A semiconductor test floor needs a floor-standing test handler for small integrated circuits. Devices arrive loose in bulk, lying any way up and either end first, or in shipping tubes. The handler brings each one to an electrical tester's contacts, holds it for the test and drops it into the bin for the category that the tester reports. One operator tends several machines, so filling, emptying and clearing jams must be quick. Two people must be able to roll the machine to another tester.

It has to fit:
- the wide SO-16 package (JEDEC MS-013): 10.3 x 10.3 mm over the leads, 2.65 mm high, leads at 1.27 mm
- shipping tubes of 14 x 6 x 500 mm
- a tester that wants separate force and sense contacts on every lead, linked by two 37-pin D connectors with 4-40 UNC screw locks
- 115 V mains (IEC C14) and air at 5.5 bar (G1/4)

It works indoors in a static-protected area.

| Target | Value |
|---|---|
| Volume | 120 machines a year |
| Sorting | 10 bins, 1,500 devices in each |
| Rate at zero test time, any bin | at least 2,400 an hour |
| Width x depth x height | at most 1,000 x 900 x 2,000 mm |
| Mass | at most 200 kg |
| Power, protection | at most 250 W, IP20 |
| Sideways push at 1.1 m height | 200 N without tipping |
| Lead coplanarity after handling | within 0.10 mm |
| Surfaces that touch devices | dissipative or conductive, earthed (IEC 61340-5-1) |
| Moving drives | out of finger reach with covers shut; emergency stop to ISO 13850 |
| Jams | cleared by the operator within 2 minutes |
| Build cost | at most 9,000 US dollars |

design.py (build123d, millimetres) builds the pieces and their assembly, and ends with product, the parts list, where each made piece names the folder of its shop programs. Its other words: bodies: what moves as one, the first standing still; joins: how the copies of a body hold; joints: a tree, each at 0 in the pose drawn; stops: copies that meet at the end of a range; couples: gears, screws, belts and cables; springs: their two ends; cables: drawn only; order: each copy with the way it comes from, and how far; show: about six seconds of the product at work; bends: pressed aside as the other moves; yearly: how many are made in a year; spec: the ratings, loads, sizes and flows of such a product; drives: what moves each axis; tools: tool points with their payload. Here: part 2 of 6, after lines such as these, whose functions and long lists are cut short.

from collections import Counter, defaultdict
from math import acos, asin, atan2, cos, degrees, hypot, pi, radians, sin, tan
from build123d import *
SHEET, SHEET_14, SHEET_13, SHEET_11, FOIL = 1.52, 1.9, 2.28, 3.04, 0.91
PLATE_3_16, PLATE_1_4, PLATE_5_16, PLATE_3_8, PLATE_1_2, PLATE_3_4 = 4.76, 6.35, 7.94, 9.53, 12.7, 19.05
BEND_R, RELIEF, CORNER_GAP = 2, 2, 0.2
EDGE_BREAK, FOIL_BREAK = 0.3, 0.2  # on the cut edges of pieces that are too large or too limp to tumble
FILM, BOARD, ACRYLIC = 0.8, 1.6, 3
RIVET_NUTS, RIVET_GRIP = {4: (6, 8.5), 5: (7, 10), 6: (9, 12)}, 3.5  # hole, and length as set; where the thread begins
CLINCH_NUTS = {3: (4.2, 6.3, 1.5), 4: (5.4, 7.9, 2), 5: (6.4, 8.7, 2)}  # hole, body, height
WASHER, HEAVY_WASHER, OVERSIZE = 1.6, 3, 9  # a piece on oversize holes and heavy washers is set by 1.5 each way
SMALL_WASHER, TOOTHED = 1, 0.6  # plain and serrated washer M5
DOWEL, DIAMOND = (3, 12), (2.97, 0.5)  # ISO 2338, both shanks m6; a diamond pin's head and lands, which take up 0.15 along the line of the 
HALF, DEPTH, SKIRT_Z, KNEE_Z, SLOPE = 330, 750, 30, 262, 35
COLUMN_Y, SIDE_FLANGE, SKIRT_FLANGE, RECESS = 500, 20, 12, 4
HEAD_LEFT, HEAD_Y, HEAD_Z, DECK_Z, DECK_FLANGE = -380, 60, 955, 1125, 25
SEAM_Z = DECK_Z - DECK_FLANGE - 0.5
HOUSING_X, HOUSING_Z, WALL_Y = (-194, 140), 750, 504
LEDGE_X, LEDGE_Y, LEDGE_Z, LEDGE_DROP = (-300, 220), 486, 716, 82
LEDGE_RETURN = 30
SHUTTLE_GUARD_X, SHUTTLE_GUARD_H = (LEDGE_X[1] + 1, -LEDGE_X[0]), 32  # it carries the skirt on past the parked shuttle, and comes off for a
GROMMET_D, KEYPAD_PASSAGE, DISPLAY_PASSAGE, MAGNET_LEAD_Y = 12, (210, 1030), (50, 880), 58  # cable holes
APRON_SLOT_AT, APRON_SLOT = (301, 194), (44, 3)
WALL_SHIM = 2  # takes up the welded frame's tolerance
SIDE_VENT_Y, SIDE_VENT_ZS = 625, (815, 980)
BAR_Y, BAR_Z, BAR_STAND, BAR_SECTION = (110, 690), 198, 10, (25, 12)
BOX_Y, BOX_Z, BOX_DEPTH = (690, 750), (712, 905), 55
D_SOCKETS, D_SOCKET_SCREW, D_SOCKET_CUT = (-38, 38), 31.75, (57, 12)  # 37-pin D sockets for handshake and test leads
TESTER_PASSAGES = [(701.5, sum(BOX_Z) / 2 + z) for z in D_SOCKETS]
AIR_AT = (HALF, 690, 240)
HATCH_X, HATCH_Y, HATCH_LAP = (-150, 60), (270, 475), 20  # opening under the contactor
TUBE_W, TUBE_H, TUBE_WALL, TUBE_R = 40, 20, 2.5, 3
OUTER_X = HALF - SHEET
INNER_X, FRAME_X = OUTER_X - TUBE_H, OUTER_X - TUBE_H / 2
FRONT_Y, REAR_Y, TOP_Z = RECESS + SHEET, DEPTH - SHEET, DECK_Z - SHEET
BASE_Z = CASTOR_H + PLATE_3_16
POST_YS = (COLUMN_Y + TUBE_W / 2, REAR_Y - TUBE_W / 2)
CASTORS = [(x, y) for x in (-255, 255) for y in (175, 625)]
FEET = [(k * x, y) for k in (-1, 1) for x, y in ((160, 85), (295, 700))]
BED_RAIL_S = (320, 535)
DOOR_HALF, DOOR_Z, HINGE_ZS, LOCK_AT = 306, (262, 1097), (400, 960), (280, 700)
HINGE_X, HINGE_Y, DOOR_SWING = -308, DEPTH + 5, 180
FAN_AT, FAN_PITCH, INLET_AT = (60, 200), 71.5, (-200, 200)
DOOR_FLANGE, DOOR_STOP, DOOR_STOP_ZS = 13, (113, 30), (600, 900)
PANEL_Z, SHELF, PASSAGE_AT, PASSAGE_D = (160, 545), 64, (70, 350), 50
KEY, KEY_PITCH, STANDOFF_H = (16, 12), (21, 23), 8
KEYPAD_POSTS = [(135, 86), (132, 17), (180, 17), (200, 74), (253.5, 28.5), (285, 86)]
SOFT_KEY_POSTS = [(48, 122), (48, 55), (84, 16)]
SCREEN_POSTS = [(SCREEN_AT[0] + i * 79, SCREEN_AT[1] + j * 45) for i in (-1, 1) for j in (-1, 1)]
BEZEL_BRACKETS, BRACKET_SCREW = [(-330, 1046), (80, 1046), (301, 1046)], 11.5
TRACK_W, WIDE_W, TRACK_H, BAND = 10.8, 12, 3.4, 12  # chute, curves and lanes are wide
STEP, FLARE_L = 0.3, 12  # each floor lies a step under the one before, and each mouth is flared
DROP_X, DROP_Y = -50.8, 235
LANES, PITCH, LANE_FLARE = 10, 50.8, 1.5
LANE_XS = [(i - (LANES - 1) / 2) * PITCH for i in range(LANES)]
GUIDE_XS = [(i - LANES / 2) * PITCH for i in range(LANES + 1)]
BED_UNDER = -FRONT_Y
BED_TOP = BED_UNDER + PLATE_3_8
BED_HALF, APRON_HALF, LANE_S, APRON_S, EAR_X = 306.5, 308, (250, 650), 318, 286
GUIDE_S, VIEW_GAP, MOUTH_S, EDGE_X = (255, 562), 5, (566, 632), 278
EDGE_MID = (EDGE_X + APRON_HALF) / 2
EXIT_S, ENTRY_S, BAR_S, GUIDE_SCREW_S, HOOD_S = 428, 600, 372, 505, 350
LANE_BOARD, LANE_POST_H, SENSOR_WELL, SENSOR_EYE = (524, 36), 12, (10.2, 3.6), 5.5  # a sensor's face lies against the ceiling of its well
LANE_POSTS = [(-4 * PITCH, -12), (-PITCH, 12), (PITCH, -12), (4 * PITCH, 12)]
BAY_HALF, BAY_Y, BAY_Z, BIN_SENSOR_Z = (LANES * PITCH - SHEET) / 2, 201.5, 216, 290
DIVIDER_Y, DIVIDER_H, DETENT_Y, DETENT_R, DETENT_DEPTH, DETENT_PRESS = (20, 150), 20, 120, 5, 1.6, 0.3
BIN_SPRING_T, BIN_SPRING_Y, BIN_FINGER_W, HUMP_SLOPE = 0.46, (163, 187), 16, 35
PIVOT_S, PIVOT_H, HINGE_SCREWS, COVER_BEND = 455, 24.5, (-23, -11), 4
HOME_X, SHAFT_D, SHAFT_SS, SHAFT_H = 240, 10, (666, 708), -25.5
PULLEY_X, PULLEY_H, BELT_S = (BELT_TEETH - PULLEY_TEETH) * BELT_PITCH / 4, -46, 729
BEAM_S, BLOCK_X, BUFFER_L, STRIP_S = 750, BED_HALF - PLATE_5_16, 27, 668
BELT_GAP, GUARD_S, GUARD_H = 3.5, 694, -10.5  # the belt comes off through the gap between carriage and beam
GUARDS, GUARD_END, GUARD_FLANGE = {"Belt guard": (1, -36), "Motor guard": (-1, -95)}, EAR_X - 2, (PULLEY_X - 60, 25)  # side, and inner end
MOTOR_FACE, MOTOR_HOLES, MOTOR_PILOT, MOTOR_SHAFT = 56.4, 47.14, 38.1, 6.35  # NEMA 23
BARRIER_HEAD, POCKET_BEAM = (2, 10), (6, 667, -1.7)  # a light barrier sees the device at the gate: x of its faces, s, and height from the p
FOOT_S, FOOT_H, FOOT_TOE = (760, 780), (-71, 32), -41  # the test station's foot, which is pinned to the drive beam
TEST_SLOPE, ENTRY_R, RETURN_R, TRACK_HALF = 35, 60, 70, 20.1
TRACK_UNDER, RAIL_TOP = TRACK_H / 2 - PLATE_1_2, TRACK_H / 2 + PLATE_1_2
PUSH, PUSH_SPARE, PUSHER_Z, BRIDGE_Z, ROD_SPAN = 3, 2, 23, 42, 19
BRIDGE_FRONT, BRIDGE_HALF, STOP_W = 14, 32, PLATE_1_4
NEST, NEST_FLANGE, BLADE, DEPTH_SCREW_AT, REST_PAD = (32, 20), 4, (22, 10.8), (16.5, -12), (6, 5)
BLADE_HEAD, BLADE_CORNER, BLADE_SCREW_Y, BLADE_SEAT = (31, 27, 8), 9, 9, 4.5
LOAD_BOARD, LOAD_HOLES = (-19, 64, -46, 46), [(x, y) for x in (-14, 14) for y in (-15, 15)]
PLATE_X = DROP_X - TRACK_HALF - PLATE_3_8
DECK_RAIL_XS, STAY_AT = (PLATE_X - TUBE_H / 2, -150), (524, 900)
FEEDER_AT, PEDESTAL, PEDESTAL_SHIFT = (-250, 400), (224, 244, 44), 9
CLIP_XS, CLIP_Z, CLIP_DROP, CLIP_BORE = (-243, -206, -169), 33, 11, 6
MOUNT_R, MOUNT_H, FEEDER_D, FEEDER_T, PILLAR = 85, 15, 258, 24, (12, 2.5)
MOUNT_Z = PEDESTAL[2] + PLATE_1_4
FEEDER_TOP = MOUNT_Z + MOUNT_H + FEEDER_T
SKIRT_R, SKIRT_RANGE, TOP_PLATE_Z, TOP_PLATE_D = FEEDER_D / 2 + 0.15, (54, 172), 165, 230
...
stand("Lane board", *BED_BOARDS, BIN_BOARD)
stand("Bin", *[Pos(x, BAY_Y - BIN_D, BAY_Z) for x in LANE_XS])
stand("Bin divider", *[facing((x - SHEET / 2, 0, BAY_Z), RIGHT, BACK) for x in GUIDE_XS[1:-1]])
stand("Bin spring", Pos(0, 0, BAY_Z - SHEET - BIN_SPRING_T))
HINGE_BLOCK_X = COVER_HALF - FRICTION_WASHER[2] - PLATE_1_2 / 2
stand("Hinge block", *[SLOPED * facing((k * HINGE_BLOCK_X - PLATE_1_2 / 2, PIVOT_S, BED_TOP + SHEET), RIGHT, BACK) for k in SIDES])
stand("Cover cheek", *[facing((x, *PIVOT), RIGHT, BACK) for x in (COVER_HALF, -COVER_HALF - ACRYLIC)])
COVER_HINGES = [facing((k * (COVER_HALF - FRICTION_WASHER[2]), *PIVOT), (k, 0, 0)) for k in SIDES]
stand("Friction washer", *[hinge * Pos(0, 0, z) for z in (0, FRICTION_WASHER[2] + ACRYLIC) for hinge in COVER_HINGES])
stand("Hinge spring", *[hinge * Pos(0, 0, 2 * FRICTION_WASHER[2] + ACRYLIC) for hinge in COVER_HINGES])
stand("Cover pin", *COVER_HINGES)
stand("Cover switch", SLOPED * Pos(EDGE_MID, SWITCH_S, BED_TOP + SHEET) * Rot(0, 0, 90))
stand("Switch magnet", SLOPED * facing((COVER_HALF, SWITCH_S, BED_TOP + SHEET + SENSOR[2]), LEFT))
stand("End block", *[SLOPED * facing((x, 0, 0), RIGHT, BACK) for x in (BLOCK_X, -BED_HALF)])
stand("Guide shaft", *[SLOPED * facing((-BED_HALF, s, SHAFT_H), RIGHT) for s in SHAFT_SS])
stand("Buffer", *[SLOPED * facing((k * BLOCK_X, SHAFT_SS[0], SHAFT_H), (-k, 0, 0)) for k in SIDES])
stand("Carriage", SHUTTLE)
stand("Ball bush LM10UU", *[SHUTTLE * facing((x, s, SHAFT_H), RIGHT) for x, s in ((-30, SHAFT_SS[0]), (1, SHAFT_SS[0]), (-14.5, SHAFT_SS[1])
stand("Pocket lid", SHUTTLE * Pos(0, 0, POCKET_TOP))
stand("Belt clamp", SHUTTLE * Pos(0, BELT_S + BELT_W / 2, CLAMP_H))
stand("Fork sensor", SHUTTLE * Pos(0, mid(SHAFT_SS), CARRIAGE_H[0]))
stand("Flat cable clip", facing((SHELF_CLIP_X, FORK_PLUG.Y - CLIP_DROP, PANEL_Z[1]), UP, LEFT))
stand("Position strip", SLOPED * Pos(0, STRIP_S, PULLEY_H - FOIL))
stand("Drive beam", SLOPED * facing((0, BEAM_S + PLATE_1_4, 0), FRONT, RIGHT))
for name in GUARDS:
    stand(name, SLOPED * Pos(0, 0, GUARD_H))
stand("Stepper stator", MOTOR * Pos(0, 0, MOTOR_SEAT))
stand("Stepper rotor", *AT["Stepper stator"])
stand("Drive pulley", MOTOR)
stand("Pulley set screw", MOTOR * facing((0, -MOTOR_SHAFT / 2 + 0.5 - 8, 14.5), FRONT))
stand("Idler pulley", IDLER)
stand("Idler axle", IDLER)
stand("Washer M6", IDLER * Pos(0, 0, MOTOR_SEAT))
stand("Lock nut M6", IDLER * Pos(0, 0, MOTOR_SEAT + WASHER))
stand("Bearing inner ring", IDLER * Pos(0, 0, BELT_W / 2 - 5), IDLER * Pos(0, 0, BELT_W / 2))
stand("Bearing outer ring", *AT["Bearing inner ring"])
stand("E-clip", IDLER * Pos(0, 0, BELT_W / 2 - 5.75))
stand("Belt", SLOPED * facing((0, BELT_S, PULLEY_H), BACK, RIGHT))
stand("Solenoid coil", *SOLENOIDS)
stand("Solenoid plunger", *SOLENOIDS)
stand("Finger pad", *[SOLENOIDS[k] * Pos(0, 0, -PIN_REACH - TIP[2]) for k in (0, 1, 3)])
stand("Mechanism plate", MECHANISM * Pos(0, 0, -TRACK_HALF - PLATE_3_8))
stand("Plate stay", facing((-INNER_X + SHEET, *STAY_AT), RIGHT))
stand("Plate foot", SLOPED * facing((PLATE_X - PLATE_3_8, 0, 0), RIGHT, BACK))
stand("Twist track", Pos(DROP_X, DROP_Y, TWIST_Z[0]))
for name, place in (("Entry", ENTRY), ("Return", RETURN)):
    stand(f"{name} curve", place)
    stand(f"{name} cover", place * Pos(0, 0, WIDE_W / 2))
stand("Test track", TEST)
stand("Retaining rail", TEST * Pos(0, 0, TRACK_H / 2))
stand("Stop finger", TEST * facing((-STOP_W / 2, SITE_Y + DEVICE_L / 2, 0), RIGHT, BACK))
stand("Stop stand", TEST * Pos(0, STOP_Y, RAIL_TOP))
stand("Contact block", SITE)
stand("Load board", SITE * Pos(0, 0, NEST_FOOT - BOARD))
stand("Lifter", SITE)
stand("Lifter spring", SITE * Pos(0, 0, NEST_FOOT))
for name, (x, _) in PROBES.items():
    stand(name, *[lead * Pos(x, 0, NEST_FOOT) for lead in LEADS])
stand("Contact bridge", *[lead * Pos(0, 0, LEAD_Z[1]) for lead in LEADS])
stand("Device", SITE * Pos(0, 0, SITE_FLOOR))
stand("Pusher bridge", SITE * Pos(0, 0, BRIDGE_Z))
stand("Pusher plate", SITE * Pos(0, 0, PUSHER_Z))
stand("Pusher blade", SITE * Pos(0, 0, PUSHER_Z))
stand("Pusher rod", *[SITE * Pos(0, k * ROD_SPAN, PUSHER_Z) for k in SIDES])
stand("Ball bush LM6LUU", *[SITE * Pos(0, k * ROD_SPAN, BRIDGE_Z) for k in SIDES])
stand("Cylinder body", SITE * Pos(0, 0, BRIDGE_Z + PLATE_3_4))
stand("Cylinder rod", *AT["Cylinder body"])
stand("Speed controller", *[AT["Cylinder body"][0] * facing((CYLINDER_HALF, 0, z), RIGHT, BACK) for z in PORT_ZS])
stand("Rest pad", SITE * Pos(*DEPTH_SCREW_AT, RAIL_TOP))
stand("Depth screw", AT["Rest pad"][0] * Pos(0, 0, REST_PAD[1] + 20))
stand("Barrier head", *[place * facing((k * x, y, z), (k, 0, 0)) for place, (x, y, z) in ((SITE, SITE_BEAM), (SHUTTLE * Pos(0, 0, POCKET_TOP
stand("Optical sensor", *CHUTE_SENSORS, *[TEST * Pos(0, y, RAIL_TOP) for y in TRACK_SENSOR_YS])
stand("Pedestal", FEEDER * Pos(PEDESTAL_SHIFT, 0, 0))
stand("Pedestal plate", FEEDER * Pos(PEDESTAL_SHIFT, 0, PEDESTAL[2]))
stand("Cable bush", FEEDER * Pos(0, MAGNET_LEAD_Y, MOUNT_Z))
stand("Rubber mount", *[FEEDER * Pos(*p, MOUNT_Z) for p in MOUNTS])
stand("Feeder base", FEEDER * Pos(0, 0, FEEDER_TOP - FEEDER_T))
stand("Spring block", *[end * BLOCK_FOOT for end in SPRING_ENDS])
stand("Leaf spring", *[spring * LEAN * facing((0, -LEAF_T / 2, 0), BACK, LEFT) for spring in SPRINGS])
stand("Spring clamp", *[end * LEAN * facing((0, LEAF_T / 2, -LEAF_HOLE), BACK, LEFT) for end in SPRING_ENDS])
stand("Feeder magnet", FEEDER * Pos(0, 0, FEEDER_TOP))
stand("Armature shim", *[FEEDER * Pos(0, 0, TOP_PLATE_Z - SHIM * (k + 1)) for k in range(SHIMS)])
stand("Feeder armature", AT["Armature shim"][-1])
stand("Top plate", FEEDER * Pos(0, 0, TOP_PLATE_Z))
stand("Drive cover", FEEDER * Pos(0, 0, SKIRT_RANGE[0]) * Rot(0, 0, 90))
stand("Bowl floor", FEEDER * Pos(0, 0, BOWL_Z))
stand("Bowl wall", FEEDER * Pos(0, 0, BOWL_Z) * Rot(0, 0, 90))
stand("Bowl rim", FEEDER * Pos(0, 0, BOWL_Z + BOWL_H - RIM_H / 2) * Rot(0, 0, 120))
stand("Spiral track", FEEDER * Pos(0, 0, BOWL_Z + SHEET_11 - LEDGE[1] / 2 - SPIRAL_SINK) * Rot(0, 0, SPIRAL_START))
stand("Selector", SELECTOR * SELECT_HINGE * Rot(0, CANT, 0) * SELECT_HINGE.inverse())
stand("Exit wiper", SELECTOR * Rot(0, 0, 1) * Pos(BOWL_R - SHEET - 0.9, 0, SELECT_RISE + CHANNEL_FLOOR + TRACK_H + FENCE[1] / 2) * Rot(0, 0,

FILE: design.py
stand("Outer ramp", FEEDER * Pos(0, 0, EXIT_Z - STEP - 0.5 - LEDGE[1] / 2 - RAMP_PITCH * RAMP_TURNS) * Rot(0, 0, RAMP_ANGLES[1] - 0.5))
stand("Ramp lip", AT["Outer ramp"][0] * Pos(0, 0, (LEDGE[1] + RAMP_LIP[1]) / 2 + 0.05))
stand("Outer pan", FEEDER * Pos(0, 0, PAN_Z - SHEET))
stand("Fence", FEEDER * Pos(0, 0, PAN_Z))
stand("Pan end", FEEDER * Rot(0, 0, PAN_END) * facing((BOWL_R, -0.15, PAN_Z), FRONT, RIGHT))
stand("Outlet guide", FEEDER * Pos(0, 0, PAN_Z))
stand("Sensor boss", FEED_SENSOR)
stand("Feed sensor", FEED_SENSOR * Pos(4, 0, PLATE_1_2))  # over the middle of the ramp's channel
stand("Clamp cone", FEEDER * Pos(0, 0, BOWL_Z + SHEET_11))
STALK_Z = (TOP_PLATE_Z + 1, KNOB_Z + KNOB_THREAD)  # it bottoms in the knob
stand("Stalk", FEEDER * Pos(0, 0, STALK_Z[0]))
stand("Knob", FEEDER * Pos(0, 0, KNOB_Z))
stand("Chute", CHUTE)
stand("Chute cover", CHUTE * Pos(0, 0, WIDE_W / 2))
stand("Chute tongue", CHUTE * Pos(*CHUTE_WAY.at(0, BAND), mid((CHUTE_BACK, WIDE_W / 2))) * Rot(0, 0, -CHUTE_SLOPE) * Rot(-90, 0, 0))
stand("Chute post", CHUTE * Pos(0, 0, CHUTE_BACK - PLATE_3_4))
stand("Chute bracket", Pos(DROP_X, DROP_Y - CHUTE_BACK, DECK_Z))
stand("Feed switch", CHUTE * SWITCH)
stand("Chute knob", CHUTE * Pos(*CHUTE_WAY.at(*KNOB_AT), SWITCH_Z[1]))
stand("Tube holder", LOADER)
stand("Holder cap", LOADER * Pos(0, 0, -GUIDE_TUBE[0] / 2 - SHEET_11))
stand("Loader pivot", LOADER * Pos(0, 0, CHUTE_FACE))
stand("Loader washer", *[LOADER * Pos(0, 0, z) for z in (CHUTE_FACE, CHEEK_Z[1])])
stand("Washer M8", AT["Loader washer"][1] * Pos(0, 0, LOADER_WASHER[2]))
stand("Loader spring", AT["Washer M8"][0] * Pos(0, 0, WASHER))
stand("Tube guide", LOADER * Pos(SEAT_X, GUIDE_OFFSET, 0))
stand("Shipping tube", LOADER * Pos(TUBE_END, TUBE_FLOOR - SHIPPING_TUBE[1] / 2, 0))
stand("Cable clip", *[facing((x, FEEDER_AT[1] - PEDESTAL[1] / 2, DECK_Z + CLIP_Z), FRONT, RIGHT) for x in CLIP_XS])
DECK_GROMMETS = [(-120, 660), (-275, 255), (FEEDER_AT[0], FEEDER_AT[1] + MAGNET_LEAD_Y), (-113, 335)]
stand("Grommet", *[Pos(x, y, DECK_Z) for x, y in DECK_GROMMETS], *[facing((x, HEAD_Y, z), FRONT) for x, z in (KEYPAD_PASSAGE, DISPLAY_PASSAGE)],
      *[facing((HALF, *point), RIGHT) for point in TESTER_PASSAGES])


# ---------------------------------------------------------------- fastenings, and the holes that they need

HOLES, FIXINGS, RIVETED, CLINCHED = defaultdict(list), {}, {}, {}


def seats(place, way, points):
    return [place * facing(point, way) for point in points]


def drilled(pieces, places, d, depth, kind="plain"):
    """Holes that start at each place and run along its -Z. kind: plain, reamed or tapped."""
    for piece in pieces:
        HOLES[piece] += [(place, d, depth, kind) for place in places]


def fitted(key, piece, places):
    FIXINGS[key] = FIXINGS.get(key, []) + [(f"{piece}-{len(AT[piece]) + k + 1}", place) for k, place in enumerate(places)]
    stand(piece, *places)


def size_of(screw):
    return [int(n) for n in screw.split(" M")[1].split("x")]


def screwed(key, screw, places, through, into, extra=0):
    d, length = size_of(screw)
    fitted(key, screw, places)
    drilled(through, places, CLEARANCE[d], length + 1)
    drilled(into, places, d, length + 1.5 * COARSE[d] + extra, "tapped")


def rivet_nuts(key, d, places, tubes, grip):
    """Rivet nuts in the frame's tubes, whose wall lies this far under the places."""
    walls = [place * Pos(0, 0, -grip) for place in places]
    drilled(tubes, walls, RIVET_NUTS[d][0], TUBE_WALL + 1)
    fitted(f"{key} inserts", f"Rivet nut M{d}", walls)
    RIVETED[f"{key} inserts"] = tubes


def framed(key, screw, places, through, tubes, grip=SHEET):
    screwed(key, screw, places, through, [])
    rivet_nuts(key, size_of(screw)[0], places, tubes, grip)


def clinched(key, screw, places, through, sheet, grip):
    """Screws into clinch nuts on the far face of a sheet, which lies this far under the places."""
    d, backs = size_of(screw)[0], [place * facing((0, 0, -grip), DOWN) for place in places]
    screwed(key, screw, places, through, [])
    drilled([sheet], backs, CLINCH_NUTS[d][0], 3)
    fitted(f"{key} nuts", f"Clinch nut M{d}", backs)
    CLINCHED[f"{key} nuts"] = sheet


def settable(key, places, piece):
    """Oversize holes under heavy washers; gives the seats of the screws."""
    fitted(f"{key} washers", "Heavy washer", places)
    drilled([piece], places, OVERSIZE, PLATE_3_8 + 1)
    return [place * Pos(0, 0, HEAVY_WASHER) for place in places]


def dowelled(key, places, tight, slip, deep=7):
    """A round pin, and a diamond pin that only clocks; the places lie on the joint face, Z toward the piece that comes off."""
    first = places[0]
    fitted(key, "Dowel pin", [first * Pos(0, 0, -DOWEL[1] / 2)])
    fitted(key, "Diamond pin", [facing(place.position, Plane(place).z_dir, first.position - place.position) for place in places[1:]])
    drilled(tight, places, 2.98, 14, "reamed")
    drilled(slip, [place * Rot(180, 0, 0) for place in places], 3.02, deep, "reamed")


def bolted(key, places, through, rail, grip):
    """M6 bolts through a frame tube; a sleeve under each nut keeps the tube from crushing."""
    screwed(key, "Cap screw M6x40", places, [*through, rail], [])
    nuts = [place * facing((0, 0, -grip - TUBE_H), DOWN) for place in places]
    drilled([rail], nuts, 10.2, TUBE_WALL + 1)
    fitted(f"{key} sleeves", "Tube sleeve", [nut * Pos(0, 0, TUBE_WALL - TUBE_H) for nut in nuts])
    fitted(f"{key} nuts", "Nut M6", nuts)


def studs(key, stud, places, sheet):
    """Flush studs, pressed into a sheet; the places lie on its far face."""
    fitted(key, stud, places)
    drilled([sheet], [place * Rot(180, 0, 0) for place in places], 5 if stud == "Earth stud" else 3, 3)
    CLINCHED[key] = sheet


def posted(key, standoff, places, sheet, board):
    """Self-clinching standoffs, and the screws that hold a board on them; the places lie on the sheet's far face."""
    height = size_of(standoff)[1]
    fitted(key, standoff, places)
    drilled([sheet], [place * Rot(180, 0, 0) for place in places], 4.2, height)
    screwed(f"{key} screws", "Button screw M3x6", [place * Pos(0, 0, height + BOARD) for place in places], board, [])


# Cabinet
PANEL_SCREW = "Button screw M5x12"
APRON_SCREWS = [(x * PITCH, RECESS, 182) for x in (-4.5, -1.5, 1.5, 4.5)]
framed("apron", PANEL_SCREW, seats(CABINET, FRONT, APRON_SCREWS), ["Apron"], ["Apron rail"])
framed("apron strips", PANEL_SCREW, seats(SLOPED, UP, [(k * 290, APRON_S - 9, -RECESS) for k in SIDES]), ["Apron"], ["Bed rail"])

for k, name in ((1, "Right"), (-1, "Left")):
    low, high = [(k * HALF, y, BASE_Z + TUBE_W / 2) for y in (60, 690)], [(k * HALF, POST_YS[0], HEAD_Z - 20)]
    framed(f"{name} side", PANEL_SCREW, seats(CABINET, (k, 0, 0), low + high), [f"{name} side panel"], ["Base rail", "Column post"])
framed("side flange", PANEL_SCREW, seats(CABINET, BACK, [(FRAME_X, DEPTH, z) for z in HINGE_ZS]), ["Right side panel"], ["Rear post"])
WALL_SEATS = [facing((INNER_X - WALL_SHIM - SHEET, STAY_AT[0], z), LEFT) for z in (745, STAY_AT[1])]
framed("wall left", PANEL_SCREW, [facing((SHEET - INNER_X, STAY_AT[0], 745), RIGHT)], ["Column wall"], ["Column post"])
framed("wall right", PANEL_SCREW, WALL_SEATS, ["Column wall"], ["Column post"], SHEET + WALL_SHIM)
stand("Wall shim", *[seat * Pos(0, 0, -SHEET - WALL_SHIM) for seat in WALL_SEATS])
drilled(["Column wall"], AT["Plate stay"], CLEARANCE[5], 8)
rivet_nuts("stay", 5, AT["Plate stay"], ["Column post"], SHEET)
framed("head front", PANEL_SCREW, seats(CABINET, FRONT, [(x, HEAD_Y, SEAM_Z - 8) for x in (-280, 0, 280)]), ["Head pan"], ["Head rail"])
framed("head rear", "Locked cap screw M5x14", seats(CABINET, FRONT, [(k * FRAME_X, COLUMN_Y - SHEET, HEAD_Z + 18) for k in SIDES]), ["Head pan"], ["Column post"])
HATCH_SCREWS = [(mid(HATCH_X) + k * (span(HATCH_X) + HATCH_LAP) / 2, y, 0) for k in SIDES for y in (HATCH_Y[0] + HATCH_LAP, HATCH_Y[1] - HATCH_LAP)]
clinched("hatch", "Button screw M4x8", seats(AT["Service hatch"][0], DOWN, HATCH_SCREWS), ["Service hatch"], "Display housing", 2 * SHEET)
SHUTTLE_GUARD_SCREWS = [(x, WALL_Y - SHEET, LEDGE_Z + 20) for x in (SHUTTLE_GUARD_X[0] + 14, SHUTTLE_GUARD_X[1] - 14)]
clinched("shuttle guard", "Button screw M4x8", seats(CABINET, FRONT, SHUTTLE_GUARD_SCREWS), ["Shuttle guard"], "Column wall", 2 * SHEET)
clinched("bezel", "Button screw M5x10", seats(CABINET, BACK, [(x + BRACKET_SCREW, HEAD_Y + SHEET, z) for x, z in BEZEL_BRACKETS]), ["Head pan"], "Bezel bracket", SHEET + SHEET_13)
DECK_SCREWS = [(k * FRAME_X, y, DECK_Z) for k in SIDES for y in (100, 700)] + [(50, HEAD_Y + SHEET + TUBE_H / 2 + 1, DECK_Z)]
framed("deck", PANEL_SCREW, seats(CABINET, UP, DECK_SCREWS), ["Deck"], ["Top rail", "Head rail"])
clinched("latches", "Button screw M3x6", [s for p in LATCHES for s in seats(p, UP, [(0, -65, 1.5), (0, -56, 1.5)])], ["Latch"], "Head pan", 1.5 + SHEET)
KEEPER_SEATS = [s for p in KEEPERS for s in seats(p, UP, [(k * 12, 9, 1.5) for k in SIDES])]
studs("keepers", "Stud M3x8", [s * Pos(0, 0, -1.5 - SHEET) for s in KEEPER_SEATS], "Head lid")
drilled(["Latch keeper"], KEEPER_SEATS, CLEARANCE[3], 2)
LID_SWITCH_SEATS = seats(AT["Lid switch"][0], UP, [(k * SENSOR_PITCH / 2, 0, SENSOR[2]) for k in SIDES])
studs("lid switch", "Stud M3x16", [s * Pos(0, 0, -SENSOR[2] - SHEET) for s in LID_SWITCH_SEATS], "Deck")
drilled(["Lid switch"], LID_SWITCH_SEATS, CLEARANCE[3], SENSOR[2] + 1)
screwed("side bar", "Cap screw M6x35", seats(CABINET, RIGHT, [(HALF + BAR_STAND + BAR_SECTION[1], y, BAR_Z) for y in BAR_SCREW_YS]), ["Side bar", "Right side panel", "Backing plate"], [])
BOX_SCREWS, BOX_SEAT = [(POST_YS[1] - mid(BOX_Y), k * 75) for k in SIDES], BOX_DEPTH - 8
framed("box", "Cap screw M6x65", seats(AT["Interface box"][0], UP, [(*p, BOX_SEAT + WASHER) for p in BOX_SCREWS]), ["Interface box", "Right side panel"], ["Rear post"], WASHER + BOX_SEAT + SHEET)
stand("Washer M6", *seats(AT["Interface box"][0], UP, [(*p, BOX_SEAT) for p in BOX_SCREWS]))
screwed("tester socket", "Screw lock M3x8", [p * Pos(k * D_SOCKET_SCREW, 0, 1) for p in AT["Tester socket"] for k in SIDES], ["Tester socket", "Interface box"], [])
stand("Nut M3", *[p * facing((k * D_SOCKET_SCREW, 0, -3), DOWN, RIGHT) for p in AT["Tester socket"] for k in SIDES])
fitted("keeper nuts", "Nut M3", KEEPER_SEATS)
fitted("lid switch nuts", "Nut M3", LID_SWITCH_SEATS)
drilled(["Left side panel"], AT["Thumb screw"], CLEARANCE[5], 12)
rivet_nuts("thumb screw", 5, AT["Thumb screw"], ["Slope rail"], -BED_UNDER)
framed("hinge leaves", "Button screw M4x12", [s for p in HINGES for s in seats(p, UP, [(FRAME_X + HINGE_X, k * 18, 2.5) for k in SIDES])], ["Hinge leaf", "Left side panel"], ["Rear post"], 2.5 + SHEET)
clinched("hinge wings", "Button screw M4x8", [s for p in HINGES for s in seats(p, UP, [(-18, k * 18, 2.5) for k in SIDES])], ["Hinge wing"], "Rear door", 2.5 + SHEET_14)
screwed("lock cam", "Locked button screw M4x8", seats(LOCK, DOWN, [(0, 0, -LOCK_REACH - SHEET_11)]), [], ["Lock barrel"], 2)
REAR_PANEL_SCREWS = [(x, REAR_Y + SHEET_14, BASE_Z + TUBE_W / 2 + k * 8) for x in (-270, 270) for k in SIDES]
framed("rear panel", PANEL_SCREW, seats(CABINET, BACK, REAR_PANEL_SCREWS), ["Rear panel"], ["Base cross rail"], SHEET_14)
FAN_HOLES = [(i * FAN_PITCH / 2, j * FAN_PITCH / 2) for i in SIDES for j in SIDES]
screwed("fan", "Button screw M4x35", seats(AT["Fan"][0], DOWN, [(*p, -SHEET_14) for p in FAN_HOLES]), ["Rear panel", "Fan"], [])
fitted("fan nuts", "Nut M4", seats(AT["Fan"][0], UP, [(*p, 25) for p in FAN_HOLES]))
clinched("inlet", "Button screw M3x10", seats(AT["Mains inlet"][0], UP, [(0, k * 21, 2.5) for k in SIDES]), ["Mains inlet"], "Rear panel", 2.5 + SHEET_14)

# Electrics; each earth lug has a fastener of its own, and a serrated washer under it that locks it and bites through paint
screwed("transformer", "Button screw M5x10", seats(AT["Transformer"][0], UP, [(i * 48, j * 50, 3) for i in SIDES for j in SIDES]), ["Transformer"], ["Base plate"])
LUG_SEATS = {"Base plate": Pos(INLET_AT[0] - 30, 690, BASE_Z), "Feeder base": FEEDER * facing((-44, MAGNET_LEAD_Y, FEEDER_TOP), UP, FRONT),
             "Top plate": FEEDER * facing((-44, MAGNET_LEAD_Y, TOP_PLATE_Z), DOWN, BACK), "Mechanism plate": facing((PLATE_X, 590, STAY_AT[1]), LEFT, UP),
             "Lane bed": SLOPED * facing((GUIDE_XS[8], 470, BED_UNDER), DOWN, LEFT), "Electrics panel": ELECTRICS * Pos(282, UNITS["Earth bar"][0][1]),
             "Rear door": facing((-260, DEPTH - SHEET_14, 330), FRONT, RIGHT), "Rear panel": facing((-260, REAR_Y, 175), FRONT, RIGHT),
             "Chute": CHUTE * facing((*CHUTE_WAY.at(CHUTE_WAY.length - 90, 7), CHUTE_BACK), DOWN, BACK),
             "Bin tray": AT["Bin spring"][0] * facing((GUIDE_XS[8], mid(BIN_SPRING_Y), 0), DOWN, LEFT)}
LUGS = {host: seat * Pos(0, 0, TOOTHED) for host, seat in LUG_SEATS.items()}
for host, lug in LUGS.items():
    fitted(f"{host} washer", "Serrated washer", [LUG_SEATS[host]])
    fitted(f"{host} lug", "Earth lug", [lug])
for host in ("Base plate", "Mechanism plate", "Lane bed", "Chute", "Feeder base", "Top plate"):
    screwed(f"{host} earth", "Locked button screw M5x12" if host in ("Feeder base", "Top plate") else "Button screw M5x10", [LUGS[host] * Pos(0, 0, 1)], [], [host], 3)
clinched("panel earth", "Button screw M5x10", [LUGS["Electrics panel"] * Pos(0, 0, 1)], [], "Electrics panel", 1 + TOOTHED + SHEET_14)
for host, grip in (("Rear door", SHEET_14), ("Rear panel", SHEET_14), ("Bin tray", SHEET + BIN_SPRING_T)):
    studs(f"{host} stud", "Earth stud", [LUG_SEATS[host] * Pos(0, 0, -grip)], host)
    fitted(f"{host} nut", "Nut M5", [LUGS[host] * Pos(0, 0, 1)])
BIN_SPRING_SEATS = seats(AT["Bin spring"][0], DOWN, [(x, mid(BIN_SPRING_Y), 0) for x in GUIDE_XS[1::2]])
studs("bin spring", "Earth stud", [s * Pos(0, 0, -SHEET - BIN_SPRING_T) for s in BIN_SPRING_SEATS], "Bin tray")
fitted("bin spring nuts", "Nut M5", BIN_SPRING_SEATS)
drilled(["Bin spring"], [*BIN_SPRING_SEATS, LUG_SEATS["Bin tray"]], CLEARANCE[5], 2)
framed("electrics panel", PANEL_SCREW, seats(ELECTRICS, UP, [(k * FRAME_X, v, 0) for k in SIDES for v in (25, span(PANEL_Z) - 25)]), ["Electrics panel"], ["Column post"], SHEET_14)
for name, (_, size) in UNITS.items():
    clinched(name, "Button screw M4x8", seats(AT[name][0], UP, [(k * (size[0] / 2 + 7), 0, 2) for k in SIDES]), [name], "Electrics panel", 2 + SHEET_14)
clinched("shelf clip", "Button screw M4x8", [AT["Flat cable clip"][0] * Pos(0, 0, 1.5)], ["Flat cable clip"], "Electrics panel", 1.5 + SHEET_14)
posted("control posts", "Standoff M3x8", seats(CONTROL, UP, [(*p, -STANDOFF_H) for p in CONTROL_POSTS]), "Electrics panel", [])
posted("keypad posts", "Standoff M3x8", seats(KEYPAD, DOWN, [(*p, 0) for p in KEYPAD_POSTS]), "Keypad hood", [])
posted("soft key posts", "Standoff M3x8", seats(DISPLAY, DOWN, [(*p, 0) for p in SOFT_KEY_POSTS]), "Display hood", [])
posted("screen posts", "Standoff M3x8", seats(DISPLAY, DOWN, [(*p, 0) for p in SCREEN_POSTS]), "Display hood", ["Display"])
posted("bin posts", "Standoff M3x8", seats(BIN_BOARD, DOWN, [(*p, BOARD + STANDOFF_H) for p in LANE_POSTS]), "Bin tray", [])
posted("lane posts", "Standoff M3x12", [s for b in BED_BOARDS for s in seats(b, DOWN, [(*p, BOARD + LANE_POST_H) for p in LANE_POSTS])], "Lane bed", [])

# Lanes and shuttle
BED_SCREWS = [(k * EDGE_MID, s + 10, BED_TOP + SHEET) for k in SIDES for s in BED_RAIL_S]
bolted("bed", seats(SLOPED, UP, BED_SCREWS), ["Edge strip", "Lane bed"], "Bed rail", SHEET + PLATE_3_8)
screwed("guides", "Button screw M4x8", seats(SLOPED, UP, [(x, GUIDE_SCREW_S, BED_TOP + SHEET) for x in GUIDE_XS]), ["Guide plate"], ["Lane bed"], 4)
screwed("hold-down", "Cap screw M4x25", seats(SLOPED, UP, [(x, BAR_S, BED_TOP + 2 * SHEET + PLATE_1_2) for x in GUIDE_XS]), ["Hold-down bar", "Exit hood", "Guide plate"], ["Lane bed"], 2)
screwed("mouths", "Cap screw M3x12", seats(SLOPED, UP, [(x + k * 9, MOUTH_S[0] + 12, BED_TOP + PLATE_3_16) for x in LANE_XS for k in SIDES]), ["Lane mouth"], ["Lane bed"], 3)
screwed("hinge blocks", "Cap screw M4x20", seats(SLOPED, DOWN, [(k * HINGE_BLOCK_X, PIVOT_S + s, BED_UNDER) for k in SIDES for s in HINGE_SCREWS]), ["Lane bed", "Edge strip"], ["Hinge block"])
screwed("cover switch", "Cap screw M3x16", seats(AT["Cover switch"][0], UP, [(k * SENSOR_PITCH / 2, 0, SENSOR[2]) for k in SIDES]), ["Cover switch", "Edge strip"], ["Lane bed"], 4)
drilled(["Edge strip", "Lane bed"], AT["Cover switch"], 5, 12)  # its lead
drilled(["Hinge block"], COVER_HINGES, 5, PLATE_1_2 + 1, "tapped")
END_X = mid((BLOCK_X, BED_HALF))
screwed("end blocks", "Locked cap screw M4x20", seats(SLOPED, UP, [(k * END_X, s, BED_TOP) for k in SIDES for s in (mid(SHAFT_SS), 724)]), ["Lane bed"], ["End block"])
screwed("beam", "Locked cap screw M4x20", seats(SLOPED, BACK, [(k * END_X, BEAM_S + PLATE_1_4, PULLEY_H + j * 34) for k in SIDES for j in SIDES]), ["Drive beam"], ["End block"])
screwed("strip", "Button screw M3x6", seats(SLOPED, DOWN, [(k * END_X, STRIP_S, PULLEY_H - FOIL) for k in SIDES]), ["Position strip"], ["End block"])
MOTOR_CORNERS = [(i * MOTOR_HOLES / 2, j * MOTOR_HOLES / 2) for i in SIDES for j in SIDES]
screwed("motor", "Locked cap screw M4x10", seats(MOTOR, UP, [(*p, MOTOR_SEAT + 4.5) for p in MOTOR_CORNERS]), ["Stepper stator"], ["Drive beam"], 2)
for name, (k, inner) in GUARDS.items():
    screwed(name, "Button screw M4x8", seats(SLOPED, BACK, [(x, BEAM_S + PLATE_1_4 + SHEET, GUARD_H - 17) for x in (inner + k * 25, k * (GUARD_FLANGE[0] - 15))]), [name], ["Drive beam"])
screwed("lid", "Locked cap screw M3x20", seats(AT["Pocket lid"][0], UP, [(-10.5, 685, PLATE_1_2), (10.5, 673, PLATE_1_2)]), ["Pocket lid"], ["Carriage"])
screwed("belt clamp", "Locked cap screw M3x12", seats(AT["Belt clamp"][0], UP, [(0, k * 8.5, SHEET_11) for k in SIDES]), ["Belt clamp"], ["Carriage"], 4)
screwed("fork", "Locked cap screw M3x20", seats(AT["Fork sensor"][0], DOWN, [(k * 6, 0, -14) for k in SIDES]), ["Fork sensor"], ["Carriage"])
drilled(["Carriage"], [head * Pos(0, 0, BARRIER_HEAD[1]) for head in AT["Barrier head"][2:]], BARRIER_HEAD[0] + 0.1, BARRIER_HEAD[1] + 1)

for place, piece in zip(SOLENOIDS, ("Retaining rail", "Retaining rail", "Stop stand", "Pocket lid")):
    drilled([piece], [place], 8, PLATE_1_2 + 1, "tapped")

# Test station
PLATE_FACE, PLATE_BACK = -TRACK_HALF, -TRACK_HALF - PLATE_3_8
# The plate's foot is pinned to the drive beam, so that the return curve ends a step over the shuttle's pocket; the frame only carries the plate
FOOT_X = PLATE_X - PLATE_3_8 / 2
screwed("foot", "Cap screw M4x16", seats(SLOPED, LEFT, [(PLATE_X - PLATE_3_8, mid(FOOT_S), h) for h in (7, 18)]), ["Plate foot"], ["Mechanism plate"], 3)
dowelled("foot dowels", seats(SLOPED, LEFT, [(PLATE_X, mid(FOOT_S), h) for h in (-2, 27)]), ["Mechanism plate"], ["Plate foot"])
screwed("toe", "Cap screw M4x30", seats(SLOPED, BACK, [(FOOT_X, FOOT_S[1], mid((FOOT_H[0], FOOT_TOE)) + k * 9) for k in SIDES]), ["Plate foot"], ["Drive beam"])
dowelled("toe dowel", seats(SLOPED, BACK, [(FOOT_X, BEAM_S + PLATE_1_4, mid((FOOT_H[0], FOOT_TOE)))]), ["Drive beam"], ["Plate foot"])
PLATE_BOLTS = seats(MECHANISM, UP, [(y, TOP_Z - TUBE_W / 2, PLATE_FACE) for y in (310, 450, 590)])
bolted("mechanism", settable("mechanism", PLATE_BOLTS, "Mechanism plate"), [], "Deck rail", HEAVY_WASHER + PLATE_3_8)
screwed("stay", "Cap screw M5x20", settable("stay", seats(MECHANISM, UP, [(*STAY_AT, PLATE_FACE)]), "Mechanism plate"), [], ["Plate stay"])
screwed("twist", "Cap screw M3x35", seats(AT["Twist track"][0], RIGHT, [(9, -9.5, 15), (9, 10, 66)]), ["Twist track"], ["Mechanism plate"], 4)
# Tracks, rail, stop and blade each sit on a round and a diamond pin
for name, place, way in (("Entry", ENTRY, ENTRY_WAY), ("Return", RETURN, RETURN_WAY)):
    points = [way.at(14, 7.5), way.at(way.length / 2, -7.5), way.at(way.length - 20, 7.5)]
    screwed(name, "Cap screw M3x35", seats(place, UP, [(*p, WIDE_W / 2 + SHEET) for p in points]), [f"{name} cover", f"{name} curve"], ["Mechanism plate"], 3)
    dowelled(f"{name} dowels", seats(place, UP, [(*way.at(d, -7), PLATE_FACE) for d in (14, way.length - 12)]), ["Mechanism plate"], [f"{name} curve"])
screwed("track", "Cap screw M4x20", seats(TEST, LEFT, [(PLATE_BACK, y, -5.5) for y in (45, 165, 325)]), ["Mechanism plate"], ["Test track"])
dowelled("track dowels", seats(TEST, RIGHT, [(PLATE_FACE, y, -5.5) for y in (30, 340)]), ["Mechanism plate"], ["Test track"])
RAIL_SCREWS = [(k * 15, y, RAIL_TOP) for k in SIDES for y in (15, 145, TEST_L - 15)]
screwed("rail", "Cap screw M3x20", seats(TEST, UP, RAIL_SCREWS), ["Retaining rail"], ["Test track"], 6)
dowelled("rail dowels", seats(TEST, UP, [(15, y, TRACK_H / 2) for y in (55, 305)]), ["Test track"], ["Retaining rail"])
screwed("stop stand", "Cap screw M3x12", seats(AT["Stop stand"][0], UP, [(k * 14, 0, PLATE_1_4) for k in SIDES]), ["Stop stand"], ["Retaining rail"], 6)
dowelled("stop dowels", seats(AT["Stop stand"][0], UP, [(k * 14, k * 7, 0) for k in SIDES]), ["Retaining rail"], ["Stop stand"])
drilled(["Retaining rail"], AT["Rest pad"], 3.98, PLATE_1_2 + 1, "reamed")
drilled(["Test track"], [head * Pos(0, 0, BARRIER_HEAD[1]) for head in AT["Barrier head"][:2]], BARRIER_HEAD[0] + 0.1, BARRIER_HEAD[1] + 1)
drilled(["Mechanism plate"], [AT["Barrier head"][1] * Pos(0, 0, 14)], 6, 11)
screwed("contactor", "Cap screw M3x12", seats(AT["Load board"][0], DOWN, [(*p, 0) for p in LOAD_HOLES]), ["Contact block"], ["Test track"], 6)
# The bridge lies against three pins; with its two screws out, from the lid's side, the pusher lifts off and frees the rail
screwed("bridge", "Cap screw M4x40", seats(SITE, RIGHT, [(BRIDGE_FRONT, k * 8.5, BRIDGE_Z + 6) for k in SIDES]), ["Pusher bridge"], ["Mechanism plate"], 4)
BRIDGE_PINS = [(k * (BRIDGE_HALF - 2.5), BRIDGE_Z - DOWEL[0] / 2) for k in SIDES] + [(BRIDGE_HALF + DOWEL[0] / 2, BRIDGE_Z + PLATE_3_4 / 2)]
fitted("bridge pins", "Dowel pin", seats(SITE, RIGHT, [(PLATE_FACE - DOWEL[1] / 2, *p) for p in BRIDGE_PINS]))
drilled(["Mechanism plate"], seats(SITE, RIGHT, [(PLATE_FACE, *p) for p in BRIDGE_PINS]), 2.98, 14, "reamed")
screwed("cylinder", "Cap screw M3x30", seats(AT["Cylinder body"][0], UP, [(0 + k * 7.75, -k * 7.75, 24) for k in SIDES]), ["Cylinder body"], ["Pusher bridge"])
BLADE_SEATS = seats(AT["Pusher blade"][0], DOWN, [(0, k * BLADE_SCREW_Y, -BLADE_SEAT) for k in SIDES])  # from below, so that the blade comes off alone
screwed("blade", "Cap screw M3x12", BLADE_SEATS, ["Pusher blade"], ["Pusher plate"], 3)
drilled(["Pusher blade"], [s * Pos(0, 0, BLADE_HEAD[2] - BLADE_SEAT) for s in BLADE_SEATS], 6, BLADE_HEAD[2] - BLADE_SEAT)
dowelled("blade dowels", seats(AT["Pusher plate"][0], DOWN, [(k * 12.5, 0, 0) for k in SIDES]), ["Pusher plate"], ["Pusher blade"], BLADE_HEAD[2] + 1)
drilled(["Pusher plate"], [SITE * Pos(*p, PUSHER_Z + PLATE_3_8) for p in (DEPTH_SCREW_AT, (0, 0))], 4, 14, "tapped")
fitted("depth nut", "Nut M4", [SITE * Pos(*DEPTH_SCREW_AT, PUSHER_Z + PLATE_3_8)])
SENSOR_SEATS = [seats(p, UP, [(k * SENSOR_PITCH / 2, 0, SENSOR[2]) for k in SIDES]) for p in AT["Optical sensor"]]
screwed("track sensors", "Cap screw M3x16", sum(SENSOR_SEATS[3:], []), [], ["Retaining rail"], 6)

# Feeder and chute
PEDESTAL_SCREWS = [(x, FEEDER_AT[1] + k * 95) for x in (-FRAME_X, DECK_RAIL_XS[1]) for k in SIDES]
framed("pedestal", "Locked cap screw M6x65", seats(CABINET, UP, [(*p, DECK_Z + MOUNT_Z) for p in PEDESTAL_SCREWS]), ["Pedestal plate", "Pedestal", "Deck"], ["Top rail", "Deck rail"], MOUNT_Z + SHEET)
stand("Pedestal pillar", *[facing((*p, DECK_Z), RIGHT, UP) for p in PEDESTAL_SCREWS])
drilled(["Pedestal plate"], AT["Rubber mount"], 6, 8, "tapped")
drilled(["Pedestal"], AT["Rubber mount"], 8, 12)
clinched("clips", "Button screw M4x8", [clip * Pos(0, 0, 1.5) for clip in AT["Cable clip"]], ["Cable clip"], "Pedestal", 1.5 + SHEET_13)
screwed("mounts", "Locked cap screw M6x30", seats(FEEDER, UP, [(*p, FEEDER_TOP) for p in MOUNTS]), ["Feeder base"], [])
BLOCK_HOLE_YS, FEEDER_SCREW = (-21, -33), "Locked cap screw M5x14"
screwed("lower blocks", "Locked cap screw M5x35", [s for p in AT["Spring block"][:3] for s in seats(p, DOWN, [(0, y, -FEEDER_T) for y in BLOCK_HOLE_YS])], ["Feeder base"], ["Spring block"], 7)
TOP_SEATS = [s for p in AT["Spring block"][3:] for s in seats(p, DOWN, [(0, y, 5.5 - PLATE_1_2) for y in BLOCK_HOLE_YS])]
ARMATURE_SEATS = seats(FEEDER, UP, [(k * 22, 0, BOWL_Z - 5.5) for k in SIDES])
screwed("upper blocks", FEEDER_SCREW, TOP_SEATS, ["Top plate"], [])
screwed("armature", FEEDER_SCREW, ARMATURE_SEATS, ["Top plate", "Armature shim"], ["Feeder armature"], 2)
drilled(["Top plate"], [s * Pos(0, 0, 5.5) for s in TOP_SEATS + ARMATURE_SEATS], 10, 5.5)
for key, clamps in (("lower leaves", AT["Spring clamp"][:3]), ("upper leaves", AT["Spring clamp"][3:])):  # class 12.9, 10 N m, on degreased faces
    screwed(key, FEEDER_SCREW, [s for p in clamps for s in seats(p, UP, [(k * 8, 0, PLATE_3_16) for k in SIDES])], ["Spring clamp", "Leaf spring"], ["Spring block"])
screwed("magnet", FEEDER_SCREW, seats(AT["Feeder magnet"][0], UP, [(i * 24, j * 36, 5) for i in SIDES for j in SIDES]), ["Feeder magnet"], ["Feeder base"], 2)

DRIVE_COVER_SCREWS = [FEEDER * facing((*polar(SKIRT_R + FOIL, a), FEEDER_TOP - FEEDER_T / 2), (*polar(1, a), 0)) for a in (60, 180, 300)]
screwed("drive cover", "Locked button screw M4x8", DRIVE_COVER_SCREWS, ["Drive cover"], ["Feeder base"], 2)
screwed("bowl", "Locked button screw M5x12", seats(AT["Bowl floor"][0], UP, [(*polar(70, a), SHEET_11) for a in (90, 210, 330)]), ["Bowl floor"], ["Top plate"], 4)
drilled(["Top plate", "Clamp cone"], [FEEDER * Pos(0, 0, BOWL_Z + 30)], STALK_D, 45, "tapped")
drilled(["Knob"], [FEEDER * facing((0, 0, KNOB_Z), DOWN)], STALK_D, KNOB_THREAD, "tapped")
drilled(["Sensor boss"], AT["Feed sensor"], 5, 14, "tapped")
CHUTE_SCREWS = [CHUTE_WAY.at(d, k * 8) for d, k in ((60, 1), (110, -1), (255, 1), (300, -1))]
screwed("chute cover", "Button screw M3x6", seats(CHUTE, UP, [(*p, CHUTE_FACE) for p in CHUTE_SCREWS]), ["Chute cover"], ["Chute"])
screwed("tongue", "Button screw M3x6", seats(AT["Chute tongue"][0], UP, [(d, 0, SHEET) for d in TONGUE_SCREWS]), ["Chute tongue"], ["Chute"])
screwed("chute sensor", "Cap screw M3x16", SENSOR_SEATS[0], ["Optical sensor", "Chute cover"], ["Chute"])
screwed("switch sensor", "Cap screw M3x12", SENSOR_SEATS[1], [], ["Feed switch"], 1)
screwed("roof sensor", "Cap screw M3x12", SENSOR_SEATS[2], [], ["Chute"])
drilled(["Chute", "Feed switch"], CHUTE_SENSORS[2:], 3, CHUTE_ROOF)
drilled(["Feed switch"], CHUTE_SENSORS[1:2], 3, SWITCH_Z[1])
for piece, d, length in (("Chute knob", 4, CHUTE_KNOB[2]), ("Loader pivot", 6, 11)):
    drilled(["Chute cover"], AT[piece], CLEARANCE[d], length)
    drilled(["Chute"], AT[piece], d, length + 1.5 * COARSE[d], "tapped")
SWITCH_PIVOT = AT["Feed switch"][0] * Pos(0, 0, SWITCH_Z[1])
fitted("switch pin", "Dowel pin", [SWITCH_PIVOT * Pos(0, 0, -DOWEL[1])])
drilled(["Feed switch"], [SWITCH_PIVOT], 3.03, PLATE_3_16 + 1, "reamed")
drilled(["Chute cover"], [SWITCH_PIVOT], CLEARANCE[3], DOWEL[1])
drilled(["Chute"], [SWITCH_PIVOT], 2.98, SWITCH_Z[1] - CHUTE_BACK + 1, "reamed")
# Oversize holes in the post set the chute's lip 0.5 under the bowl's outlet
CHUTE_POST_SEATS = seats(AT["Chute post"][0], DOWN, [(*CHUTE_WAY.at(CHUTE_WAY.length - d, k * 6.5), 0) for d in (19, 56) for k in SIDES])
fitted("chute washers", "Washer M5", CHUTE_POST_SEATS)
drilled(["Chute post"], CHUTE_POST_SEATS, CLEARANCE[6], PLATE_3_4 + 1)
screwed("chute", "Cap screw M5x30", [s * Pos(0, 0, SMALL_WASHER) for s in CHUTE_POST_SEATS], [], ["Chute"])
CHUTE_FEET = [(DECK_RAIL_XS[0], 261), (DECK_RAIL_XS[0], PEDESTAL_SCREWS[1][1]), (DECK_RAIL_XS[1], 261)]  # the chute is set to the bowl's outlet
framed("chute bracket", "Cap screw M6x25", settable("chute bracket", seats(CABINET, UP, [(*p, DECK_Z + PLATE_3_8) for p in CHUTE_FEET]), "Chute bracket"), ["Deck"], ["Deck rail"], HEAVY_WASHER + PLATE_3_8 + SHEET)
CAP_SCREWS = [(x, GUIDE_OFFSET + k * (HOLDER_HALF - HOLDER_WALL / 2), 0) for x in (SEAT_X + 7, HOLDER_X[1] - 7) for k in SIDES]
screwed("holder cap", "Button screw M4x12", seats(AT["Holder cap"][0], DOWN, CAP_SCREWS), ["Holder cap"], ["Tube holder"])


def holes_of(piece):
    """The listed holes in the piece's own coordinates: (mouth, direction, diameter, depth, kind); copies share them."""
    found = {}
    for copy in AT[piece]:
        for place, d, depth, kind in HOLES[piece]:
            plane = Plane(copy.inverse() * place)
            found[tuple(round(v, 2) for v in (*plane.origin, *plane.z_dir, d))] = (plane.origin, -plane.z_dir, d, depth, kind)
    return list(found.values())


def fastener_holes(part, piece):
    """Cuts the piece's listed holes; the tap drill runs on two pitches under a thread."""
    box, drills = part.part.bounding_box(), []
    low, high = box.min - Vector(0.01, 0.01, 0.01), box.max + Vector(0.01, 0.01, 0.01)
    for mouth, way, d, depth, kind in holes_of(piece):
        if any(all(a <= v <= b for a, v, b in zip(low, mouth + way * (k / 2), high)) for k in range(int(2 * depth))):
            drills.append(Solid.make_cylinder(d / 2, depth + 0.5, Plane(mouth - way * 0.5, z_dir=way)))
            if kind == "tapped":
                drills.append(Solid.make_cylinder(round(d - COARSE[d], 1) / 2, 2 * COARSE[d], Plane(mouth + way * depth, z_dir=way)))
    if drills:
        add(drills, mode=CUT)


# ---------------------------------------------------------------- frame

SLOPE_RAIL_L = (COLUMN_Y - FRONT_Y) / cosd(SLOPE)
POST_L = TOP_Z - BASE_Z - 2 * TUBE_W
# Length on the centre line, and the mitres at both ends
TUBES = {"Base rail": (REAR_Y - FRONT_Y - 2.5, 0, 0), "Base cross rail": (2 * INNER_X, 0, 0), "Apron rail": (2 * INNER_X, 0, 0),
         "Bed rail": (2 * INNER_X, 0, 0), "Head rail": (2 * INNER_X, 0, 0), "Column post": (POST_L, 0, 0), "Rear post": (POST_L, 0, 0),
         "Corner post": (slope_z(FRONT_Y + TUBE_W / 2, BED_UNDER - TUBE_W) - BASE_Z - TUBE_W, 0, SLOPE),
         "Slope rail": (SLOPE_RAIL_L, SLOPE, SLOPE), "Top rail": (REAR_Y - HEAD_Y - 6.5, 0, 0),
         "Deck rail": (REAR_Y - HEAD_Y - SHEET - 2 * TUBE_H, 0, 0)}


def frame_tube(piece):
    length, start, end = TUBES[piece]
    with BuildPart() as tube:
        with BuildSketch(Plane.YZ.offset(-TUBE_W)):
            RectangleRounded(TUBE_W, TUBE_H, TUBE_R)
            Rectangle(TUBE_W - 2 * TUBE_WALL, TUBE_H - 2 * TUBE_WALL, mode=CUT)
        extrude(amount=length + 2 * TUBE_W)
        split(bisect_by=Plane((0, 0, 0), z_dir=(cosd(start), -sind(start), 0)))
        split(bisect_by=Plane((length, 0, 0), z_dir=(-cosd(end), sind(end), 0)))
        fastener_holes(tube, piece)
    return tube.part


def make_base_rail():
    return frame_tube("Base rail")


def make_base_cross_rail():
    return frame_tube("Base cross rail")


def make_apron_rail():
    return frame_tube("Apron rail")


def make_bed_rail():
    return frame_tube("Bed rail")


def make_head_rail():
    return frame_tube("Head rail")


def make_column_post():
    return frame_tube("Column post")


def make_rear_post():
    return frame_tube("Rear post")


def make_corner_post():
    return frame_tube("Corner post")


def make_slope_rail():
    return frame_tube("Slope rail")


def make_top_rail():
    return frame_tube("Top rail")


def make_deck_rail():
    return frame_tube("Deck rail")


def make_base_plate(edge_break=EDGE_BREAK):
    with BuildPart() as plate:
        window((-OUTER_X + 1, OUTER_X - 1), (FRONT_Y + 1, REAR_Y - 1), (0, PLATE_3_16), radius=5, mode=Mode.ADD)
        with Locations(*[(x, y, PLATE_3_16) for x, y in CASTORS + FEET]):
            Hole(13 / 2)
        slots([(x, 400) for x in range(-200, -20, 20)], 120, 6, (0, PLATE_3_16), angle=90)  # cooling air
        fastener_holes(plate, "Base plate")
        break_edges(plate, edge_break)
    return plate.part


def make_door_stop():
    length, high = DOOR_STOP
    with BuildPart() as stop:
        prism([(0, -high / 2), (length - 6, -high / 2), (length, 6 - high / 2), (length, high / 2 - 6), (length - 6, high / 2), (0, high / 2)], (0, PLATE_3_16))
        slots([(x, 0) for x in (62, 84, 104)], 12, 5, (0, PLATE_3_16), angle=90)  # the looms are tied here
    return stop.part


# ---------------------------------------------------------------- cabinet


def side_panel(k, piece, edge_break):
    outline = [(0, SKIRT_Z), (DEPTH, SKIRT_Z), (DEPTH, SEAM_Z), (COLUMN_Y, SEAM_Z), (COLUMN_Y, slope_z(COLUMN_Y)), (0, KNEE_Z)]
    side = Plane.YZ.offset(k * (HALF - SHEET / 2))
    with BuildPart() as panel:
        folded([(k * HALF, y, z) for y, z in outline], (-k, 0, 0), {0: SKIRT_FLANGE} | {edge: SIDE_FLANGE for edge in (1, 4, 5)})
        slots([(SIDE_VENT_Y + 11 * i, z) for i in (-1, 0, 1) for z in SIDE_VENT_ZS], 110, 7, (-SHEET, SHEET), side, 90)
        if k > 0:
            pin(12.5, SHEET, AIR_AT, LEFT, CUT)
            for point in TESTER_PASSAGES:
                pin(GROMMET_D, SHEET, (HALF, *point), LEFT, CUT)
        fastener_holes(panel, piece)
        break_edges(panel, edge_break)
    return panel.part


def make_right_side_panel(edge_break=EDGE_BREAK):
    return side_panel(1, "Right side panel", edge_break)


def make_left_side_panel(edge_break=EDGE_BREAK):
    return side_panel(-1, "Left side panel", edge_break)


def make_apron(edge_break=EDGE_BREAK):
    knee, foot = slope_z(RECESS, -RECESS), SKIRT_Z + RECESS
    half = [(APRON_HALF, foot), (APRON_HALF, knee), (BAY_HALF, knee), (BAY_HALF, BAY_Z)]
    strip = [(90 - SLOPE, APRON_S - (RECESS - RECESS * sind(SLOPE)) / cosd(SLOPE))]
    with BuildPart() as apron:
        folded([(x, RECESS, z) for x, z in half] + [(-x, RECESS, z) for x, z in half[::-1]], BACK, {1: strip, 5: strip, 7: 15})
        slots([(k * APRON_SLOT_AT[0], APRON_SLOT_AT[1]) for k in SIDES], *APRON_SLOT, (-RECESS - SHEET, -RECESS), Plane.XZ, 90)
        fastener_holes(apron, "Apron")
        break_edges(apron, edge_break)
    return apron.part


def make_bin_tray():
    half, floor, rear = BAY_HALF + SHEET, BAY_Z - SHEET, BAY_Y + SHEET
    top = slope_z(rear, BED_UNDER)
    with BuildPart() as tray:
        folded([(-half, FRONT_Y, floor), (half, FRONT_Y, floor), (half, rear, floor), (-half, rear, floor)], UP,
               {1: top - floor, 2: top - floor - 16, 3: top - floor})
        rake = [(FRONT_Y, slope_z(FRONT_Y, BED_UNDER) - 1), (FRONT_Y + 2, slope_z(FRONT_Y + 2, BED_UNDER)), (rear, top), (FRONT_Y, top)]
        prism(rake, (-half, half), Plane.YZ, mode=CUT)  # the sides meet the apron's strips
        for x in LANE_XS:
            pin(10, SHEET, (x, BAY_Y, BIN_SENSOR_Z), BACK, CUT)  # bin-present sensors look through
            window((x - BIN_FINGER_W / 2 - 1, x + BIN_FINGER_W / 2 + 1), (DETENT_Y - 8, DETENT_Y + 9), (floor, BAY_Z), radius=1)  # for the spring's humps
        fastener_holes(tray, "Bin tray")
    return tray.part


def make_bin_divider():
    front, rear = DIVIDER_Y
    with BuildPart() as divider:
        prism([(front, 0), (rear, 0), (rear, DIVIDER_H), (front + 12, DIVIDER_H), (front, DIVIDER_H - 12)], (0, SHEET))
    return divider.part


def make_bin_spring():
    root, rear = BIN_SPRING_Y
    flank = (SHEET + DETENT_DEPTH + DETENT_PRESS + BEND_R / cosd(HUMP_SLOPE) - BEND_R) / sind(HUMP_SLOPE)
    knee, half = DETENT_Y + flank * cosd(HUMP_SLOPE), BIN_FINGER_W / 2
    fingers = [corner for x in LANE_XS for corner in ((x - half, root), (x - half, knee), (x + half, knee), (x + half, root))]
    outline = fingers[1:-1] + [(LANE_XS[-1] + half, rear), (LANE_XS[0] - half, rear)]
    with BuildPart() as spring:
        folded([(x, y, 0) for x, y in outline], UP, {4 * k: [(HUMP_SLOPE, flank), (-2 * HUMP_SLOPE, flank)] for k in range(LANES)}, BIN_SPRING_T)
        fastener_holes(spring, "Bin spring")
    return spring.part


def make_column_wall(edge_break=EDGE_BREAK):
    foot, top, right = LEDGE_Z + 6, HEAD_Z + 20, INNER_X - WALL_SHIM
    outline = [(-INNER_X, foot), (LEDGE_X[0], foot), (LEDGE_X[0], LEDGE_Z), (LEDGE_X[1], LEDGE_Z), (LEDGE_X[1], foot), (right, foot), (right, top), (-INNER_X, top)]
    with BuildPart() as wall:
        folded([(x, WALL_Y, z) for x, z in outline], BACK, {2: [(-90, WALL_Y - LEDGE_Y), (90, LEDGE_DROP), (90, LEDGE_RETURN)], 5: 34, 7: 34})
        block((DROP_X - 70, DROP_X + 70), (WALL_Y, WALL_Y + SHEET), (HOUSING_Z + 7, top), CUT)  # the test track passes
        fastener_holes(wall, "Column wall")
        break_edges(wall, edge_break)
    return wall.part


def make_shuttle_guard():
    """Its front stands 0.5 behind the skirt's, so that the open cover rests on the skirt alone."""
    (left, right), face, top = SHUTTLE_GUARD_X, WALL_Y - SHEET, LEDGE_Z + SHUTTLE_GUARD_H
    with BuildPart() as plate:
        folded([(left, face, LEDGE_Z), (right, face, LEDGE_Z), (right, face, top), (left, face, top)], BACK,
               {0: [(-90, face - LEDGE_Y - 0.5), (90, LEDGE_DROP), (90, LEDGE_RETURN)]})
        fastener_holes(plate, "Shuttle guard")
    return plate.part


def make_skirt_end():
    """It closes the end of skirt or guard, so that no finger gets round it beside the column post."""
    with BuildPart() as end:
        window((0, LEDGE_RETURN), (0, LEDGE_DROP), (0, SHEET), radius=BEND_R + SHEET, mode=Mode.ADD)
    return end.part


def make_head_pan(edge_break=EDGE_BREAK):
    bay, wing, high = (HOUSING_X[0] + 4, HOUSING_X[1] - 4), -HALF - 0.5, SEAM_Z - HEAD_Z
    outline = [(HEAD_LEFT, HEAD_Y), (HALF, HEAD_Y), (HALF, COLUMN_Y), (bay[1], COLUMN_Y), (bay[1], 2 * HEAD_Y), (bay[0], 2 * HEAD_Y),
               (bay[0], COLUMN_Y), (4 - HALF, COLUMN_Y), (4 - HALF, COLUMN_Y - 8), (wing, COLUMN_Y - 8), (wing, DEPTH), (HEAD_LEFT, DEPTH)]
    with BuildPart() as pan:
        folded([(x, y, HEAD_Z) for x, y in outline], UP, {0: high, 1: high, 2: 30, 6: 30, 10: high, 11: high})
        pin(GROMMET_D, SHEET, (KEYPAD_PASSAGE[0], HEAD_Y, KEYPAD_PASSAGE[1]), BACK, CUT)
        fastener_holes(pan, "Head pan")
        break_edges(pan, edge_break)
    return pan.part


def make_display_housing(edge_break=EDGE_BREAK):
    high, rear = HEAD_Z - HOUSING_Z, WALL_Y - 0.5
    with BuildPart() as housing:
        folded([(HOUSING_X[0], HEAD_Y, HOUSING_Z), (HOUSING_X[1], HEAD_Y, HOUSING_Z), (HOUSING_X[1], rear, HOUSING_Z), (HOUSING_X[0], rear, HOUSING_Z)],
               UP, {0: high, 1: high, 3: high})
        pin(GROMMET_D, SHEET, (DISPLAY_PASSAGE[0], HEAD_Y, DISPLAY_PASSAGE[1]), BACK, CUT)
        window(HATCH_X, HATCH_Y, (HOUSING_Z, HOUSING_Z + SHEET), radius=8)
        fastener_holes(housing, "Display housing")
        break_edges(housing, edge_break)
    return housing.part


def make_service_hatch(edge_break=EDGE_BREAK):
    with BuildPart() as hatch:
        window(*[(low - HATCH_LAP, high + HATCH_LAP) for low, high in (HATCH_X, HATCH_Y)], (0, SHEET), radius=8, mode=Mode.ADD)
        fastener_holes(hatch, "Service hatch")
        break_edges(hatch, edge_break)
    return hatch.part
